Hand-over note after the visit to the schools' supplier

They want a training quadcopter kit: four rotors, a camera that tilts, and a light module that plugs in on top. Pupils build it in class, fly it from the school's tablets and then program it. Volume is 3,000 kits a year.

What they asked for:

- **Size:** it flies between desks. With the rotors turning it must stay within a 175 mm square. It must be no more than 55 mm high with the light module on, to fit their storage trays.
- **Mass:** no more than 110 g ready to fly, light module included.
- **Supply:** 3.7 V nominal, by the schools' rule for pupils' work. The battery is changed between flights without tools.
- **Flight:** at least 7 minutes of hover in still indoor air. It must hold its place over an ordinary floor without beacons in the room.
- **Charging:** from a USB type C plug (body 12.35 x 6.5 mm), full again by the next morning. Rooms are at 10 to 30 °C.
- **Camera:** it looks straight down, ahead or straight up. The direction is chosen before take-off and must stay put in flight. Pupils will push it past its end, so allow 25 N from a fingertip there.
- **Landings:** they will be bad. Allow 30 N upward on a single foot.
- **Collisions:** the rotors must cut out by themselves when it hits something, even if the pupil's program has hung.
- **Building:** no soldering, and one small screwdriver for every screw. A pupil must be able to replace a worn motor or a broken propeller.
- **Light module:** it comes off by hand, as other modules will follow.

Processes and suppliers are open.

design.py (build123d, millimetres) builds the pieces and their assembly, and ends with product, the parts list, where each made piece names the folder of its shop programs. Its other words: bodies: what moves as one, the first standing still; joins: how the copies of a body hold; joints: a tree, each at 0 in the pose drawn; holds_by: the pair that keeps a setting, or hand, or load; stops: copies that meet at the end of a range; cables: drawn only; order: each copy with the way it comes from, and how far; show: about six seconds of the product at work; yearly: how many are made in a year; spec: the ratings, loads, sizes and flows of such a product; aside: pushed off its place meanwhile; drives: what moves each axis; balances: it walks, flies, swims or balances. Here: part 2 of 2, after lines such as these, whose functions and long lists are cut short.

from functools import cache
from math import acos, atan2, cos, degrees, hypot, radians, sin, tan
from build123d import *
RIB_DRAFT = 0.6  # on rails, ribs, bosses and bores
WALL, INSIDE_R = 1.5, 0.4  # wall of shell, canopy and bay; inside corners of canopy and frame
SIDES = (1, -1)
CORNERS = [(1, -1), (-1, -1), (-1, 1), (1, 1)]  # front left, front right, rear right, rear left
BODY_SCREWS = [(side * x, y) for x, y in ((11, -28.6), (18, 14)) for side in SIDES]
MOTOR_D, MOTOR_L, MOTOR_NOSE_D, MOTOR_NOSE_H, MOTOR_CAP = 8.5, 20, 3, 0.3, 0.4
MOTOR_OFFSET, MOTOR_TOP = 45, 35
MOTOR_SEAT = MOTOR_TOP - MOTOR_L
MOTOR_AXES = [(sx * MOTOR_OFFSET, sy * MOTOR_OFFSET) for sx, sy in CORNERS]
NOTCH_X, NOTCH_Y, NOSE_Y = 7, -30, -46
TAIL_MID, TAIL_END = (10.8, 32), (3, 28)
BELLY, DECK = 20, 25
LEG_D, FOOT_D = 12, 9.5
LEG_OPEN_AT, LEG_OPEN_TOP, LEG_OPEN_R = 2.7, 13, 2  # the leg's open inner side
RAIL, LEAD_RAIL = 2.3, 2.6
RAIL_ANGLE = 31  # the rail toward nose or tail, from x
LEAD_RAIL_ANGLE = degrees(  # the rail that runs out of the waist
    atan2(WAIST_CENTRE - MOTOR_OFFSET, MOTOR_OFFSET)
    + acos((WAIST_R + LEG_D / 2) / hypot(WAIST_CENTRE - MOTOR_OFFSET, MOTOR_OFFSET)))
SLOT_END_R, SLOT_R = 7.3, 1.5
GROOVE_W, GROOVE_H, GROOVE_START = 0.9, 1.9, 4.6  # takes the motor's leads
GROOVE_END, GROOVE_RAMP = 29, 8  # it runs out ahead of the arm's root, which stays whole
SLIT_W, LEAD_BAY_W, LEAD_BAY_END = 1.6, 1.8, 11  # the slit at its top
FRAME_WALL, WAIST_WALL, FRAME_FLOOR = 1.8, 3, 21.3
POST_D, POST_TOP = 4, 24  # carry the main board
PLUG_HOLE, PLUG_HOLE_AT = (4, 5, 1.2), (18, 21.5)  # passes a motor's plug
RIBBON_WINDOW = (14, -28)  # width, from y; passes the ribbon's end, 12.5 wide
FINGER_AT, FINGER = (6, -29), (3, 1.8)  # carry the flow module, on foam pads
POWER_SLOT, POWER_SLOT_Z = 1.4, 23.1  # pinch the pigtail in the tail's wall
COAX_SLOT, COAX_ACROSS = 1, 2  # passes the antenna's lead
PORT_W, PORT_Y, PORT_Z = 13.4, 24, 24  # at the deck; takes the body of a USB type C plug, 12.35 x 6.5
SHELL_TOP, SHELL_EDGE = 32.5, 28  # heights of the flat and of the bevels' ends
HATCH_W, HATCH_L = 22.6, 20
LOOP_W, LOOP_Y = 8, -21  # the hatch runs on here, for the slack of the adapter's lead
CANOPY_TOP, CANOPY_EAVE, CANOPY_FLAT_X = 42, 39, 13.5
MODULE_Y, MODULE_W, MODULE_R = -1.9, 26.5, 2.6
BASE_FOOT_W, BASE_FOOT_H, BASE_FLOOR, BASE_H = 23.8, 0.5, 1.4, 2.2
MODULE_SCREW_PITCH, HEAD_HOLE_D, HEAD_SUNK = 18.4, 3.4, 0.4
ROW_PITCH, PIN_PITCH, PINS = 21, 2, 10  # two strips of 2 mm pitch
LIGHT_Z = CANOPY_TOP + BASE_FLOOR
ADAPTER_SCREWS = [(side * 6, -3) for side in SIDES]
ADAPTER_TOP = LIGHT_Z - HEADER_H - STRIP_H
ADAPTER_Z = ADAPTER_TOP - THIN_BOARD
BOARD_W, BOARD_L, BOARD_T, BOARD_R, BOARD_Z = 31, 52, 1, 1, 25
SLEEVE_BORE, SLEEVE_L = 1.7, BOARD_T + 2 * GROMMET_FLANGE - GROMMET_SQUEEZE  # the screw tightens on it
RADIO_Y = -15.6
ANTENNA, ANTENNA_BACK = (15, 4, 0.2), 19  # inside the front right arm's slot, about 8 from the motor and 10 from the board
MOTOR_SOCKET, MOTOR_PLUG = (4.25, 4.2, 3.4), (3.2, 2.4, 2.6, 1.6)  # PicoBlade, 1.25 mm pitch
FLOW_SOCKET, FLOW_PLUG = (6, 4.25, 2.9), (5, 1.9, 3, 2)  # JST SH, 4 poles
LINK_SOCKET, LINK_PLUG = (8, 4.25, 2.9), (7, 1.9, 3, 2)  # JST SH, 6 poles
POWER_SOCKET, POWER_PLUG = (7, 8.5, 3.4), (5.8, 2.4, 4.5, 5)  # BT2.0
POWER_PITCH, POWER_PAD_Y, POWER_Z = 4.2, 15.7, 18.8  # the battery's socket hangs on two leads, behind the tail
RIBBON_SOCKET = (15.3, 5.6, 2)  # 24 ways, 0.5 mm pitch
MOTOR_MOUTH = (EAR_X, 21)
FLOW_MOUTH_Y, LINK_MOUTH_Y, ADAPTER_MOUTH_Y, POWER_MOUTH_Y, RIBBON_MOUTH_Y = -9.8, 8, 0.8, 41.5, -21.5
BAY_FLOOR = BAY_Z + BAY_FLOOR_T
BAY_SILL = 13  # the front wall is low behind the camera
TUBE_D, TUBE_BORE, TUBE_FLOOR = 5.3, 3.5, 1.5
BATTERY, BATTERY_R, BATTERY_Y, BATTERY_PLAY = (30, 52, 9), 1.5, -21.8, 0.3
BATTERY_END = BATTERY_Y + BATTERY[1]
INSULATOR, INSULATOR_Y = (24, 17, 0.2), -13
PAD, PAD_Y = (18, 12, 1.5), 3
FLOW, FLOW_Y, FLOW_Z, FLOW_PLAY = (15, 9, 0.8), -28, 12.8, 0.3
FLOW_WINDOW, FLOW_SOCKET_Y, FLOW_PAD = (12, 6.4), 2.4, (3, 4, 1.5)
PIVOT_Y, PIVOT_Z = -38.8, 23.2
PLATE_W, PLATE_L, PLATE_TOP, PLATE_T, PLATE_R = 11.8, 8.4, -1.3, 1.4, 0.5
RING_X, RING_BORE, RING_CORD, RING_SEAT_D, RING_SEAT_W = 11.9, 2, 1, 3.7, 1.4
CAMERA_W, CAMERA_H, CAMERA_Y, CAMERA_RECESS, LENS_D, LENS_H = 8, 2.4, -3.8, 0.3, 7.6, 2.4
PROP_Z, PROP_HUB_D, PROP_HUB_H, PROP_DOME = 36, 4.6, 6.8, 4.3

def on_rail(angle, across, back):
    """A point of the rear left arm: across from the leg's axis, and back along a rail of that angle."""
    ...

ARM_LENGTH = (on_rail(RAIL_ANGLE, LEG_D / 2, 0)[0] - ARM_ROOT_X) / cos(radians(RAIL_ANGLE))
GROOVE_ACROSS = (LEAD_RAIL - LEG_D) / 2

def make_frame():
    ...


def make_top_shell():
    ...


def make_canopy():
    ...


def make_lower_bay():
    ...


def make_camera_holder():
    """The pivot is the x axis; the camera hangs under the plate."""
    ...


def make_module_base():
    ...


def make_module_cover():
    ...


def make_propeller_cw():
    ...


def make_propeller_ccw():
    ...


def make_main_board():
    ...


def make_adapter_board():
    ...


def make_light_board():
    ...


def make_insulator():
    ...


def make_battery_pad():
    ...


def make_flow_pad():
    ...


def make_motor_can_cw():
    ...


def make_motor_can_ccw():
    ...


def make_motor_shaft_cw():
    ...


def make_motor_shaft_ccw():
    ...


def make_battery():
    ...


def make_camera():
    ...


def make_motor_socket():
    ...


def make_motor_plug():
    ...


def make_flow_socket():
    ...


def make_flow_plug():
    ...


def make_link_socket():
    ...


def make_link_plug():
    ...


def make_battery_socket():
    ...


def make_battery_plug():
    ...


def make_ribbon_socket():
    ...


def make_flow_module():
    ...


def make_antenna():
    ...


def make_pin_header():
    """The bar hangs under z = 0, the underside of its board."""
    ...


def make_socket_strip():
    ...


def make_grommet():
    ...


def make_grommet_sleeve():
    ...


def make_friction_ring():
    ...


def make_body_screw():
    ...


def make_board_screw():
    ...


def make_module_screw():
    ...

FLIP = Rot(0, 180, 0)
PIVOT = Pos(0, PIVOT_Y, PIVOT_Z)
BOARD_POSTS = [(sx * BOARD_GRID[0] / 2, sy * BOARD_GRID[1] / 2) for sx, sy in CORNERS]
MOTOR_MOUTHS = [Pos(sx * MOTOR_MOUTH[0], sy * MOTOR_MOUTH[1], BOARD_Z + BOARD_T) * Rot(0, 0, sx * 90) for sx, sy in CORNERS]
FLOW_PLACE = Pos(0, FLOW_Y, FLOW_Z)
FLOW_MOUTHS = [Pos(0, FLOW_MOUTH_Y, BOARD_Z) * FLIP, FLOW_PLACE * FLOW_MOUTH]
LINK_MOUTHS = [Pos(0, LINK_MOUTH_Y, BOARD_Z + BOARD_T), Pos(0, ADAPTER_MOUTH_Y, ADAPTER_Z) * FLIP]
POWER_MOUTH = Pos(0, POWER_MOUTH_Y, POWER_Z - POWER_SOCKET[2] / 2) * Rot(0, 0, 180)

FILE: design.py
ANTENNA_PLACE = (Rot(0, 0, 180) * Pos(*on_rail(RAIL_ANGLE, LEG_D / 2 - RAIL, ANTENNA_BACK), DECK) * Rot(0, 0, RAIL_ANGLE)
                 * Rot(RIB_DRAFT - 90, 0, 0) * Pos(0, (DECK - BELLY) / 2, 0))
ROWS_Y = [MODULE_Y + end * ROW_PITCH / 2 for end in SIDES]

if __name__ == "__main__":
    clockwise, anticlockwise = make_propeller_cw(), make_propeller_ccw()
    module_screw = make_module_screw()
    assembly = Compound(children=[
        Location() * make_frame(),  # Frame-1
        Location() * make_top_shell(),  # Top shell-1
        Location() * make_canopy(),  # Canopy-1
        Location() * make_lower_bay(),  # Lower bay-1
        *[Pos(x, y, MOTOR_TOP) * make_motor_can_cw() for x, y in MOTOR_AXES[::2]],  # Motor can CW
        *[Pos(x, y, MOTOR_TOP) * make_motor_shaft_cw() for x, y in MOTOR_AXES[::2]],  # Motor shaft CW
        *[Pos(x, y, MOTOR_TOP) * make_motor_can_ccw() for x, y in MOTOR_AXES[1::2]],  # Motor can CCW
        *[Pos(x, y, MOTOR_TOP) * make_motor_shaft_ccw() for x, y in MOTOR_AXES[1::2]],  # Motor shaft CCW
        *[Pos(x, y, PROP_Z) * Rot(0, 0, 45) * clockwise for x, y in MOTOR_AXES[::2]],  # Propeller CW
        *[Pos(x, y, PROP_Z) * Rot(0, 0, 135) * anticlockwise for x, y in MOTOR_AXES[1::2]],  # Propeller CCW
        PIVOT * make_camera_holder(),  # Camera holder-1
        PIVOT * Pos(0, CAMERA_Y, PLATE_TOP - PLATE_T + CAMERA_RECESS) * make_camera(),  # Camera-1
        *[PIVOT * Pos(side * RING_X, 0, 0) * Rot(0, 90, 0) * make_friction_ring() for side in SIDES],  # Friction ring
        Pos(0, 0, BOARD_Z) * make_main_board(),  # Main board-1
        *[Pos(x, y, BOARD_Z) * make_grommet() for x, y in BOARD_POSTS],  # Grommet
        *[Pos(x, y, POST_TOP) * make_grommet_sleeve() for x, y in BOARD_POSTS],  # Grommet sleeve
        *[Pos(x, y, POST_TOP + SLEEVE_L) * make_board_screw() for x, y in BOARD_POSTS],  # Board screw
        *[mouth * make_motor_socket() for mouth in MOTOR_MOUTHS],  # Motor socket
        *[mouth * make_motor_plug() for mouth in MOTOR_MOUTHS],  # Motor plug
        FLOW_MOUTHS[0] * make_flow_socket(),  # Flow socket-1
        *[mouth * make_flow_plug() for mouth in FLOW_MOUTHS],  # Flow plug
        *[mouth * make_link_socket() for mouth in LINK_MOUTHS],  # Link socket
        *[mouth * make_link_plug() for mouth in LINK_MOUTHS],  # Link plug
        POWER_MOUTH * make_battery_socket(),  # Battery socket-1
        POWER_MOUTH * make_battery_plug(),  # Battery plug-1
        Pos(0, RIBBON_MOUTH_Y, BOARD_Z) * FLIP * make_ribbon_socket(),  # Ribbon socket-1
        ANTENNA_PLACE * make_antenna(),  # Antenna-1
        FLOW_PLACE * make_flow_module(),  # Flow module-1
        *[Pos(side * FINGER_AT[0], FINGER_AT[1], FLOW_Z + FLOW[2]) * make_flow_pad() for side in SIDES],  # Flow pad
        Pos(0, INSULATOR_Y, BELLY - INSULATOR[2]) * make_insulator(),  # Insulator-1
        Pos(0, PAD_Y, BELLY - PAD[2]) * make_battery_pad(),  # Battery pad-1
        Pos(0, BATTERY_Y, BAY_FLOOR) * make_battery(),  # Battery-1
        *[Pos(x, y, BELLY - TUBE_FLOOR) * FLIP * make_body_screw() for x, y in BODY_SCREWS],  # Body screw
        Pos(0, MODULE_Y, ADAPTER_Z) * make_adapter_board(),  # Adapter board-1
        *[Pos(0, y, ADAPTER_TOP) * make_socket_strip() for y in ROWS_Y],  # Socket strip
        *[Pos(x, MODULE_Y + y, ADAPTER_Z) * FLIP * module_screw for x, y in ADAPTER_SCREWS],  # Module screw
        Pos(0, MODULE_Y, CANOPY_TOP) * make_module_base(),  # Module base-1
        Pos(0, MODULE_Y, LIGHT_Z) * make_light_board(),  # Light board-1
        *[Pos(0, y, LIGHT_Z) * make_pin_header() for y in ROWS_Y],  # Pin header
        Pos(0, MODULE_Y, CANOPY_TOP + BASE_H) * make_module_cover(),  # Module cover-1
        *[Pos(side * MODULE_SCREW_PITCH / 2, MODULE_Y, CANOPY_TOP + HEAD_SUNK) * FLIP * module_screw for side in SIDES],  # Module screw
    ])


# ---------------------------------------------------------------- leads

UP, DOWN, AHEAD, ASTERN = [0, 0, 1], [0, 0, -1], [0, -1, 0], [0, 1, 0]
LEAD_D, CORE_D, POWER_D, COAX_D, RIBBON_T = 0.7, 0.6, 1.6, 0.8, 0.15
FLOW_BOW, LEAD_LOOP = 6.5, 2.3
MOTOR_COLOURS = {"CW": ("red", "blue"), "CCW": ("white", "black")}  # plus on pin 1, minus on pin 2
HANDS = ["CW", "CCW", "CW", "CCW"]  # seen from above, corner by corner


def lead(d, finish, *stations):
    return {"d": d, "finish": finish, "through": [["frame", list(at), list(way)] for at, way in stations]}


def motor_lead(corner, hand, pole):
    """From the brush cap up the leg's slit, along the groove, under the arm's root, through the floor and in a slack loop to the plug."""
    along = (-cos(radians(LEAD_RAIL_ANGLE)), -sin(radians(LEAD_RAIL_ANGLE)), 0)
    inward = (-cos(radians(45)), -sin(radians(45)), 0)
    across, z = pole * LEAD_D / 2, BELLY + GROOVE_H / 2 + pole * GROOVE_H / 4
    rise, (hole_x, hole_y), plug_x = MOTOR_D / 2 + LEAD_D, PLUG_HOLE_AT, MOTOR_MOUTH[0] + MOTOR_PLUG[3]
    under, loop, pin_y = BELLY - LEAD_D + across - 0.1, hole_y + LEAD_LOOP + 1, MOTOR_MOUTH[1] + pole * 0.625
    stations = [((*on_rail(45, across, 0), MOTOR_SEAT + MOTOR_CAP), DOWN),
                ((*on_rail(45, across, rise / 2), LEG_OPEN_TOP - 1), inward),
                ((*on_rail(45, across, rise), MOTOR_SEAT), UP),
                ((*on_rail(45, across, rise), BELLY - 2), UP),
                ((*on_rail(45, across - 0.4, SLOT_END_R - 0.4), z), (-0.3, -1, 0.2)),
                ((*on_rail(LEAD_RAIL_ANGLE, GROOVE_ACROSS, LEAD_BAY_END - 0.5), z), along),
                ((*on_rail(LEAD_RAIL_ANGLE, GROOVE_ACROSS, GROOVE_END - GROOVE_RAMP - 1), z), along),
                ((*on_rail(LEAD_RAIL_ANGLE, GROOVE_ACROSS, GROOVE_END), under), along),
                ((hole_x + LEAD_LOOP, hole_y - 1, under), (-1, 0.2, 0)),
                ((hole_x - 1, hole_y + 1, FRAME_FLOOR + 0.6 + across), (-0.5, 0.7, 0.6)),
                ((hole_x - 0.5, loop + 2, FRAME_FLOOR + 2 + across), (1, 0.2, 0.3)),
                ((plug_x + LEAD_LOOP - 0.6, loop - 0.5, BOARD_Z + 0.6 + across), (0.2, -0.7, 0.7)),
                ((plug_x, pin_y, BOARD_Z + BOARD_T + MOTOR_SOCKET[2] / 2), (-1, -0.3, 0))]
    turned = lambda v: (corner[0] * v[0], corner[1] * v[1], v[2])
    colour = MOTOR_COLOURS[hand][pole * corner[0] * corner[1] > 0]
    return lead(LEAD_D, f"{colour} ptfe", *[(turned(at), turned(way)) for at, way in stations])


def flow_lead(x):
    """It bows sideways in the frame's window; both plugs go in before the module is stuck on."""
    y, z, end = FLOW_Y + FLOW_SOCKET_Y, FRAME_FLOOR + 0.8, FLOW_MOUTH_Y - FLOW_PLUG[3]
    return lead(CORE_D, "grey pvc", ((x, y, FLOW_Z + FLOW[2] + FLOW_SOCKET[1] + FLOW_PLUG[3]), UP), ((x, y + 2.3, z), ASTERN),
                ((x + FLOW_BOW, (y + 2.3 + end) / 2, z - 0.6), ASTERN), ((x, end, BOARD_Z - FLOW_SOCKET[2] / 2), ASTERN))


def link_lead(x):
    """It loops forward under the canopy's prow, so that the canopy can lie on its side while it is plugged in.

    The lead stays flat between an upright socket and a hanging one: its cores join pin 1 to pin 6, 2 to 5 and 3 to 4.
    """
    low, high = BOARD_Z + BOARD_T + LINK_SOCKET[2] / 2, ADAPTER_Z - LINK_SOCKET[2] / 2
    out, radius = SHELL_TOP - WALL - 1.1, 3 * CORE_D
    turn = LOOP_Y + radius + 1
    return lead(CORE_D, "grey pvc", ((x, LINK_MOUTH_Y - LINK_PLUG[3], low), AHEAD), ((x, MODULE_Y - 3, out), AHEAD),
                ((x, turn, out), AHEAD), ((x, turn - radius, out + radius), UP), ((x, turn, out + 2 * radius), ASTERN),
                ((x, MODULE_Y - HATCH_L / 2 + 2, out + 2 * radius), ASTERN), ((x, ADAPTER_MOUTH_Y - LINK_PLUG[3], high), ASTERN))


def power_lead(side, finish):
    """From its hole in the board through a slot in the tail, which takes the pull, to the socket."""
    x, z = side * POWER_PITCH / 2, POWER_SLOT_Z + (POWER_D - POWER_SLOT) / 2
    return lead(POWER_D, finish, ((x, POWER_PAD_Y, BOARD_Z - POWER_D / 2), ASTERN), ((x, PORT_Y, z), ASTERN),
                ((x, TAIL_END[1] - 0.5, z), (0, 1, -0.15)), ((x, POWER_MOUTH_Y - POWER_SOCKET[1], POWER_Z), (0, 1, -0.6)))


def battery_lead(side, finish):
    x, y, radius = side * POWER_PITCH / 2, POWER_MOUTH_Y + POWER_PLUG[3], 3 * POWER_D
    return lead(POWER_D, finish, ((x, BATTERY_END, BAY_FLOOR + BATTERY[2] / 2), ASTERN), ((x, y, POWER_Z - 2 * radius), ASTERN),
                ((x, y + radius, POWER_Z - radius), UP), ((x, y, POWER_Z), AHEAD))


RIBBON = {"d": RIBBON_T, "finish": "black plastic", "through": [
    ["camera", [0, PIVOT_Y + CAMERA_Y + CAMERA_W / 2, PIVOT_Z + PLATE_TOP - PLATE_T - 0.4], ASTERN],
    ["frame", [0, PIVOT_Y + 3, BAY_SILL + 4], DOWN], ["frame", [0, PIVOT_Y + 5, BAY_SILL + 1.2], ASTERN],
    ["frame", [0, NOTCH_Y - 0.5, BAY_SILL + 1.2], ASTERN], ["frame", [0, RIBBON_WINDOW[1] + 0.4, BELLY - 2.5], UP],
    ["frame", [0, RIBBON_WINDOW[1] + 0.5, FRAME_FLOOR + 1], UP],
    ["frame", [0, RIBBON_WINDOW[1] + 2.2, BOARD_Z - RIBBON_SOCKET[2] / 2], ASTERN],
    ["frame", [0, RIBBON_MOUTH_Y, BOARD_Z - RIBBON_SOCKET[2] / 2], ASTERN]]}


def antenna_lead():
    """From the radio module behind the shell's boss, through a slot in the frame's wall, onto the film."""
    along, z = (-cos(radians(RAIL_ANGLE)), -sin(radians(RAIL_ANGLE)), 0), DECK - COAX_SLOT / 2
    on_arm = lambda across, back, height: (*[-v for v in on_rail(RAIL_ANGLE, across, back)], height)
    top = BOARD_Z + BOARD_T + 2.2
    return lead(COAX_D, "black ptfe", ((-9, RADIO_Y - 9, top), (-1, -0.3, 0)), ((-13.5, -BOARD_L / 2 - 1, top - 1), (-0.5, -0.7, -0.6)),
                (on_arm(COAX_ACROSS, ARM_LENGTH + 2.5, z), along), (on_arm(COAX_ACROSS, ARM_LENGTH - 1.5, z), along),
                (on_arm(LEG_D / 2 - RAIL - ANTENNA[2] - COAX_D / 2, ANTENNA_BACK + ANTENNA[0] / 4, (DECK + BELLY) / 2), along))


ROTORS = ["front left rotor", "front right rotor", "rear right rotor", "rear left rotor"]
CANS, SHAFTS, PROPELLERS = ([f"{name} {hand}-{k // 2 + 1}" for k, hand in enumerate(HANDS)]
                            for name in ("Motor can", "Motor shaft", "Propeller"))
MOTORS = {hand: f"coreless motor 8.5 x 20, shaft 1, 3.7 V, 53000 rpm, 3.5 A, {hand}, leads {plus} (+) and {minus} (-)"
          for hand, (plus, minus) in MOTOR_COLOURS.items()}


def copies(name, *numbers):
    return [f"{name}-{n}" for n in numbers]


def spin(turns):
    """Diagonal rotors turn the same way, and neighbours against each other."""
    return {rotor: 360 * turns * (1 if hand == "CCW" else -1) for rotor, hand in zip(ROTORS, HANDS)}


def connector(name, finish, grams):
    return {"bought": name, "material": "nylon, tinned brass", "finish": finish, "grams": grams}


product = {
    "name": "Training quadcopter kit",
    "yearly": 3000,
    "pieces": {
        "Frame": {"folder": "frame", "material": "PA6-GF30", "finish": "#383838 plastic"},
        "Top shell": {"folder": "top_shell", "material": "PC-ABS", "finish": "white plastic"},
        "Canopy": {"folder": "canopy", "material": "PC", "finish": "#b82a20 plastic"},
        "Lower bay": {"folder": "lower_bay", "material": "PC-ABS V0", "finish": "#b82a20 plastic"},
        "Camera holder": {"folder": "camera_holder", "material": "PC", "finish": "white plastic"},
        "Module base": {"folder": "module_base", "material": "ABS", "finish": "#303030 plastic"},
        "Module cover": {"folder": "module_cover", "material": "PC", "finish": "white plastic"},  # opal, spreads the light
        "Propeller CW": {"folder": "propeller_cw", "material": "PP", "finish": "clear"},
        "Propeller CCW": {"folder": "propeller_ccw", "material": "PP", "finish": "clear"},
        "Main board": {"folder": "main_board", "material": "FR4", "finish": "green"},
        "Adapter board": {"folder": "adapter_board", "material": "FR4", "finish": "green"},
        "Light board": {"folder": "light_board", "material": "FR4", "finish": "green"},
        "Insulator": {"folder": "insulator", "material": "PET", "finish": "black plastic"},
        "Battery pad": {"folder": "battery_pad", "material": "foam", "finish": "black foam"},
        "Flow pad": {"folder": "flow_pad", "material": "foam", "finish": "black foam"},
        **{f"Motor can {hand}": {"bought": motor, "material": "steel, nickel plated", "finish": "steel", "grams": 4.8}
           for hand, motor in MOTORS.items()},
        **{f"Motor shaft {hand}": {"bought": motor, "material": "stainless steel", "finish": "steel", "grams": 0.2}
           for hand, motor in MOTORS.items()},
        "Battery": {"bought": "lithium polymer battery 903050, 3.7 V, 1200 mAh, 25 C, 52.3 long at most over its protection board, "
                              "which has its own thermistor",
                    "material": "pouch cell in a shrink sleeve", "finish": "dark grey plastic", "grams": 28},
        "Camera": {"bought": "camera module OV2640, 8 x 8, 24-way ribbon, 2.6 V 0.14 W", "material": "plastic, glass",
                   "finish": "black plastic", "grams": 0.8},
        "Flow module": {"bought": "optical flow and range sensor module, UART, 3 to 3.6 V, 40 mA", "material": "FR4, plastic",
                        "finish": "black plastic", "grams": 1},
        "Antenna": {"bought": "film antenna 2.4 GHz, 15 x 4, self-adhesive, U.FL lead", "material": "polyimide, copper",
                    "finish": "black plastic", "grams": 0.06},
        "Motor socket": connector("Molex PicoBlade 53261-0271 socket, 2 poles", "ivory plastic", 0.1),
        "Motor plug": connector("Molex PicoBlade 51021-0200 plug, 2 poles", "ivory plastic", 0.05),
        "Flow socket": connector("JST SM04B-SRSS socket, 4 poles", "ivory plastic", 0.1),
        "Flow plug": connector("JST SHR-04V plug, 4 poles", "ivory plastic", 0.06),
        "Link socket": connector("JST SM06B-SRSS socket, 6 poles", "ivory plastic", 0.15),
        "Link plug": connector("JST SHR-06V plug, 6 poles", "ivory plastic", 0.08),
        "Battery socket": connector("BT2.0 socket on a 22 AWG pigtail, 2 poles, 9 A, 15 A peak", "ivory plastic", 0.4),
        "Battery plug": connector("BT2.0 plug, 2 poles, 9 A, 15 A peak", "ivory plastic", 0.4),
        "Ribbon socket": connector("Hirose FH12-24S-0.5SH ribbon socket, 24 ways", "ivory plastic", 0.3),
        "Pin header": connector("Wurth WR-PHD 62001011121 pin strip, 10 poles, 2 mm pitch", "black plastic", 0.28),
        "Socket strip": connector("Wurth WR-PHD 62001011821 socket strip, 10 poles, 2 mm pitch", "black plastic", 0.24),
        "Grommet": {"bought": "damping grommet for a 3 mm hole, 1 mm board", "material": "rubber", "finish": "black rubber", "grams": 0.04},
        "Grommet sleeve": {"bought": "brass bush for a damping grommet, 2.2 x 1.7 x 2.8", "material": "brass", "finish": "brass", "grams": 0.04},
        "Friction ring": {"bought": "ORING 2x1"},
        "Body screw": {"bought": "TAPPING 1.6x10"},
        "Board screw": {"bought": "TAPPING 1.6x6"},
        "Module screw": {"bought": "TAPPING 1.6x5"},
    },
    "bodies": {
        "frame": ["Frame-1"],
        **{rotor: [shaft, propeller] for rotor, shaft, propeller in zip(ROTORS, SHAFTS, PROPELLERS)},
        "camera": ["Camera holder-1", "Camera-1", *copies("Friction ring", 1, 2)],
    },
    "joins": [
        *[[can, "Frame-1", "press"] for can in CANS],
        *[[propeller, shaft, "press"] for propeller, shaft in zip(PROPELLERS, SHAFTS)],
        *[[socket, "Main board-1", "solder"] for socket in
          (*copies("Motor socket", 1, 2, 3, 4), "Flow socket-1", "Link socket-1", "Ribbon socket-1")],
        *[[socket, "Adapter board-1", "solder"] for socket in ("Link socket-2", *copies("Socket strip", 1, 2))],
        *[[f"Pin header-{k}", "Light board-1", "solder"] for k in (1, 2)],
        *[[f"Pin header-{k}", f"Socket strip-{k}", "press"] for k in (1, 2)],
        *[[f"Motor plug-{k}", f"Motor socket-{k}", "press"] for k in (1, 2, 3, 4)],
        *[[f"Link plug-{k}", f"Link socket-{k}", "press"] for k in (1, 2)],
        ["Flow plug-1", "Flow socket-1", "press"],
        ["Flow plug-2", "Flow module-1", "press"],
        ["Battery plug-1", "Battery socket-1", "press"],
        *[[f"Friction ring-{k}", "Camera holder-1", "press"] for k in (1, 2)],
        ["Camera-1", "Camera holder-1", "glue"],
        *[[f"Flow pad-{k}", held, "glue"] for k in (1, 2) for held in ("Flow module-1", "Frame-1")],
        *[[stuck, "Frame-1", "glue"] for stuck in ("Antenna-1", "Insulator-1", "Battery pad-1")],
        ["Canopy-1", "Top shell-1", "snap"],
        ["Battery-1", "Lower bay-1", "snap"],
    ],
    "joints": [
        *[{"name": rotor, "type": "hinge", "on": "frame", "moves": rotor, "at": [x, y, MOTOR_TOP], "axis": UP}
          for rotor, (x, y) in zip(ROTORS, MOTOR_AXES)],
        {"name": "camera tilt", "type": "hinge", "on": "frame", "moves": "camera", "at": [0, PIVOT_Y, PIVOT_Z],
         "axis": [-1, 0, 0], "range": [0, 180], "holds_by": ["Friction ring-1", "Frame-1"]},  # and the second ring alike
    ],
    "stops": [{"joint": "camera tilt", "at": end, "between": ["Camera holder-1", "Frame-1"]} for end in (0, 180)],
    # 0.67 mN m an ampere, 0.42 ohm; the cell, its leads and the shunt have 40 milliohm, each driver and plug 50.
    # Hover: 21,100 rpm, 1.43 mN m, 2.3 A at 77 % duty, 7.6 A from the cell, eight minutes on a charge.
    "drives": [{"joint": rotor, "by": [can, shaft], "rated": 0.0016, "peak": 0.002, "speed": 148000}
               for rotor, can, shaft in zip(ROTORS, CANS, SHAFTS)],
    "balances": True,  # it flies
    # Rails:
    #   battery  3.7 V, 15 A peak   cell with protection board, BT2.0 plug, pigtail, 2 milliohm shunt, inner plane of the main board
    #   USB      5 V, 0.6 A         type C socket at the tail; MCP73833 charger with timer and thermistor, 0.3 A into the cell
    #   system   4.2 V, 0.8 A       MT3608 step-up, steady down to 2.5 V in; on USB it rests, and a diode feeds the rail.
    #                               Lamps, behind a resetting fuse
    #   3.3 V    0.5 A              TLV75733 from the system's rail, 0.4 W of heat in flight: radio module, sensors, flow module, adapter board
    #   2.6 V and 1.2 V, 0.1 A      two AP2112K: camera
    # Loads:
    #   four motors, 3.5 A each     one CSD16327Q3 with flyback diode each; two leads along each arm to a PicoBlade plug.
    #                               Pin 1 is plus on every socket: the CW and CCW motors are sold as a pair, told by their leads
    #   camera                      parallel port of the radio module; ribbon
    #   flow and range module       UART; four cores
    #   five lamps                  one data line; six cores to the adapter board, then the pin strips
    #   USB data                    the radio module's own port; a USBLC6-2P6 under the socket clamps both lines and VBUS
    #   stop                        a blow (MPU-6050, latched) or USB power shuts the AND gates ahead of all four transistors, without
    #                               the processor; that cuts them if the current (INA180) is more than their duty explains, and its
    #                               watchdog does if it hangs. The battery's plug is the main switch
    "cables": [
        *[motor_lead(corner, hand, pole) for corner, hand in zip(CORNERS, HANDS) for pole in SIDES],
        *[way(side, finish) for way in (battery_lead, power_lead) for side, finish in zip(SIDES, ("red silicone", "black silicone"))],
        *[flow_lead(core - 1.5) for core in range(4)],
        *[link_lead(core - 2.5) for core in range(6)],
        RIBBON, antenna_lead(),
    ],
    # Plugs are put one by one, although each comes on its lead and is plugged before its cover closes
    "order": [
        {"put": ["Frame-1"]},
        {"group": "flight controller", "steps": [
            {"put": ["Main board-1"]},
            {"put": ["Flow socket-1", "Ribbon socket-1"], "from": DOWN, "travel": 10},
            {"put": [*copies("Motor socket", 1, 2, 3, 4), "Link socket-1"], "from": UP, "travel": 10},
            {"put": copies("Grommet", 1, 2, 3, 4), "from": UP, "travel": 10},
            {"put": copies("Grommet sleeve", 1, 2, 3, 4), "from": UP, "travel": 10}]},
        {"put": ["@flight controller"], "from": UP, "travel": 20},
        {"put": copies("Board screw", 1, 2, 3, 4), "from": UP, "travel": 15},
        {"put": ["Battery socket-1"], "from": UP, "travel": 20},
        {"put": ["Antenna-1"], "path": [[-sin(radians(RAIL_ANGLE)) * 2, cos(radians(RAIL_ANGLE)) * 2, 0], [0, 0, 15]]},
        *[{"put": [can, shaft], "from": UP, "travel": 25} for can, shaft in zip(CANS, SHAFTS)],
        *[{"put": [f"Motor plug-{k + 1}"], "from": [sx, 0, 0], "travel": 8} for k, (sx, sy) in enumerate(CORNERS)],
        {"put": ["Link plug-1"], "path": [[0, -LINK_PLUG[2] - 0.1, 0], [0, 0, 15]]},
        {"group": "camera", "steps": [
            {"put": ["Camera holder-1"]},
            {"put": ["Camera-1"], "from": DOWN, "travel": 10},
            *[{"put": [f"Friction ring-{k + 1}"], "from": [side, 0, 0], "travel": 8} for k, side in enumerate(SIDES)]]},
        {"put": ["@camera"], "from": UP, "travel": 20},
        {"put": ["Flow plug-1"], "path": [[0, -FLOW_PLUG[2] - 0.1, 0], [0, 0, -15]]},
        {"group": "flow", "steps": [
            {"put": ["Flow module-1"]},
            {"put": copies("Flow pad", 1, 2), "from": UP, "travel": 10},
            {"put": ["Flow plug-2"], "from": UP, "travel": 10}]},
        {"put": ["@flow"], "from": DOWN, "travel": 25},
        {"put": ["Insulator-1", "Battery pad-1"], "from": DOWN, "travel": 25},
        {"put": ["Top shell-1"], "from": UP, "travel": 25},
        {"put": ["Lower bay-1"], "from": DOWN, "travel": 25},
        {"put": copies("Body screw", 1, 2, 3, 4), "from": DOWN, "travel": 25},
        {"group": "canopy", "steps": [
            {"group": "adapter", "steps": [
                {"put": ["Adapter board-1"]},
                {"put": copies("Socket strip", 1, 2), "from": UP, "travel": 10},
                {"put": ["Link socket-2"], "from": DOWN, "travel": 10},
                {"put": ["Link plug-2"], "path": [[0, -LINK_PLUG[2] - 0.3, 0], [0, 0, -10]]}]},
            {"put": ["Canopy-1"]},
            {"put": ["@adapter"], "from": DOWN, "travel": 20},
            {"put": copies("Module screw", 1, 2), "from": DOWN, "travel": 15}]},
        {"put": ["@canopy"], "from": UP, "travel": 20},
        {"group": "light module", "steps": [
            {"group": "lamps", "steps": [{"put": ["Light board-1"]}, {"put": copies("Pin header", 1, 2), "from": DOWN, "travel": 10}]},
            {"put": ["Module base-1"]},
            {"put": ["@lamps"], "from": UP, "travel": 12},
            {"put": ["Module cover-1"], "from": UP, "travel": 12},
            {"put": copies("Module screw", 3, 4), "from": DOWN, "travel": 12}]},
        {"put": ["@light module"], "from": UP, "travel": 15},
        {"put": ["Battery-1"], "from": ASTERN, "travel": 65, "aside": {"Battery socket-1": [0, 0, 4]}},  # it lifts on its pigtail
        {"put": ["Battery plug-1"], "from": ASTERN, "travel": 20},
        {"put": PROPELLERS, "from": UP, "travel": 15},
    ],
    "show": [
        {"light": True, "seconds": 0.5},
        {"move": {**spin(1), "camera tilt": 90}, "seconds": 1.5},
        {"move": {**spin(5), "camera tilt": 180}, "seconds": 1.5, "steady": True},
        {"move": {**spin(13), "camera tilt": 0}, "seconds": 2.5, "steady": True},
    ],
    "spec": {"grams": 100, "volts": 3.7,
             "loads": [{"joint": "camera tilt", "newtons": 25},  # a fingertip against the stop
                       {"on": "Frame-1", "newtons": 30, "way": UP, "at": [MOTOR_OFFSET, MOTOR_OFFSET, 0]}]},  # a landing on one leg
}
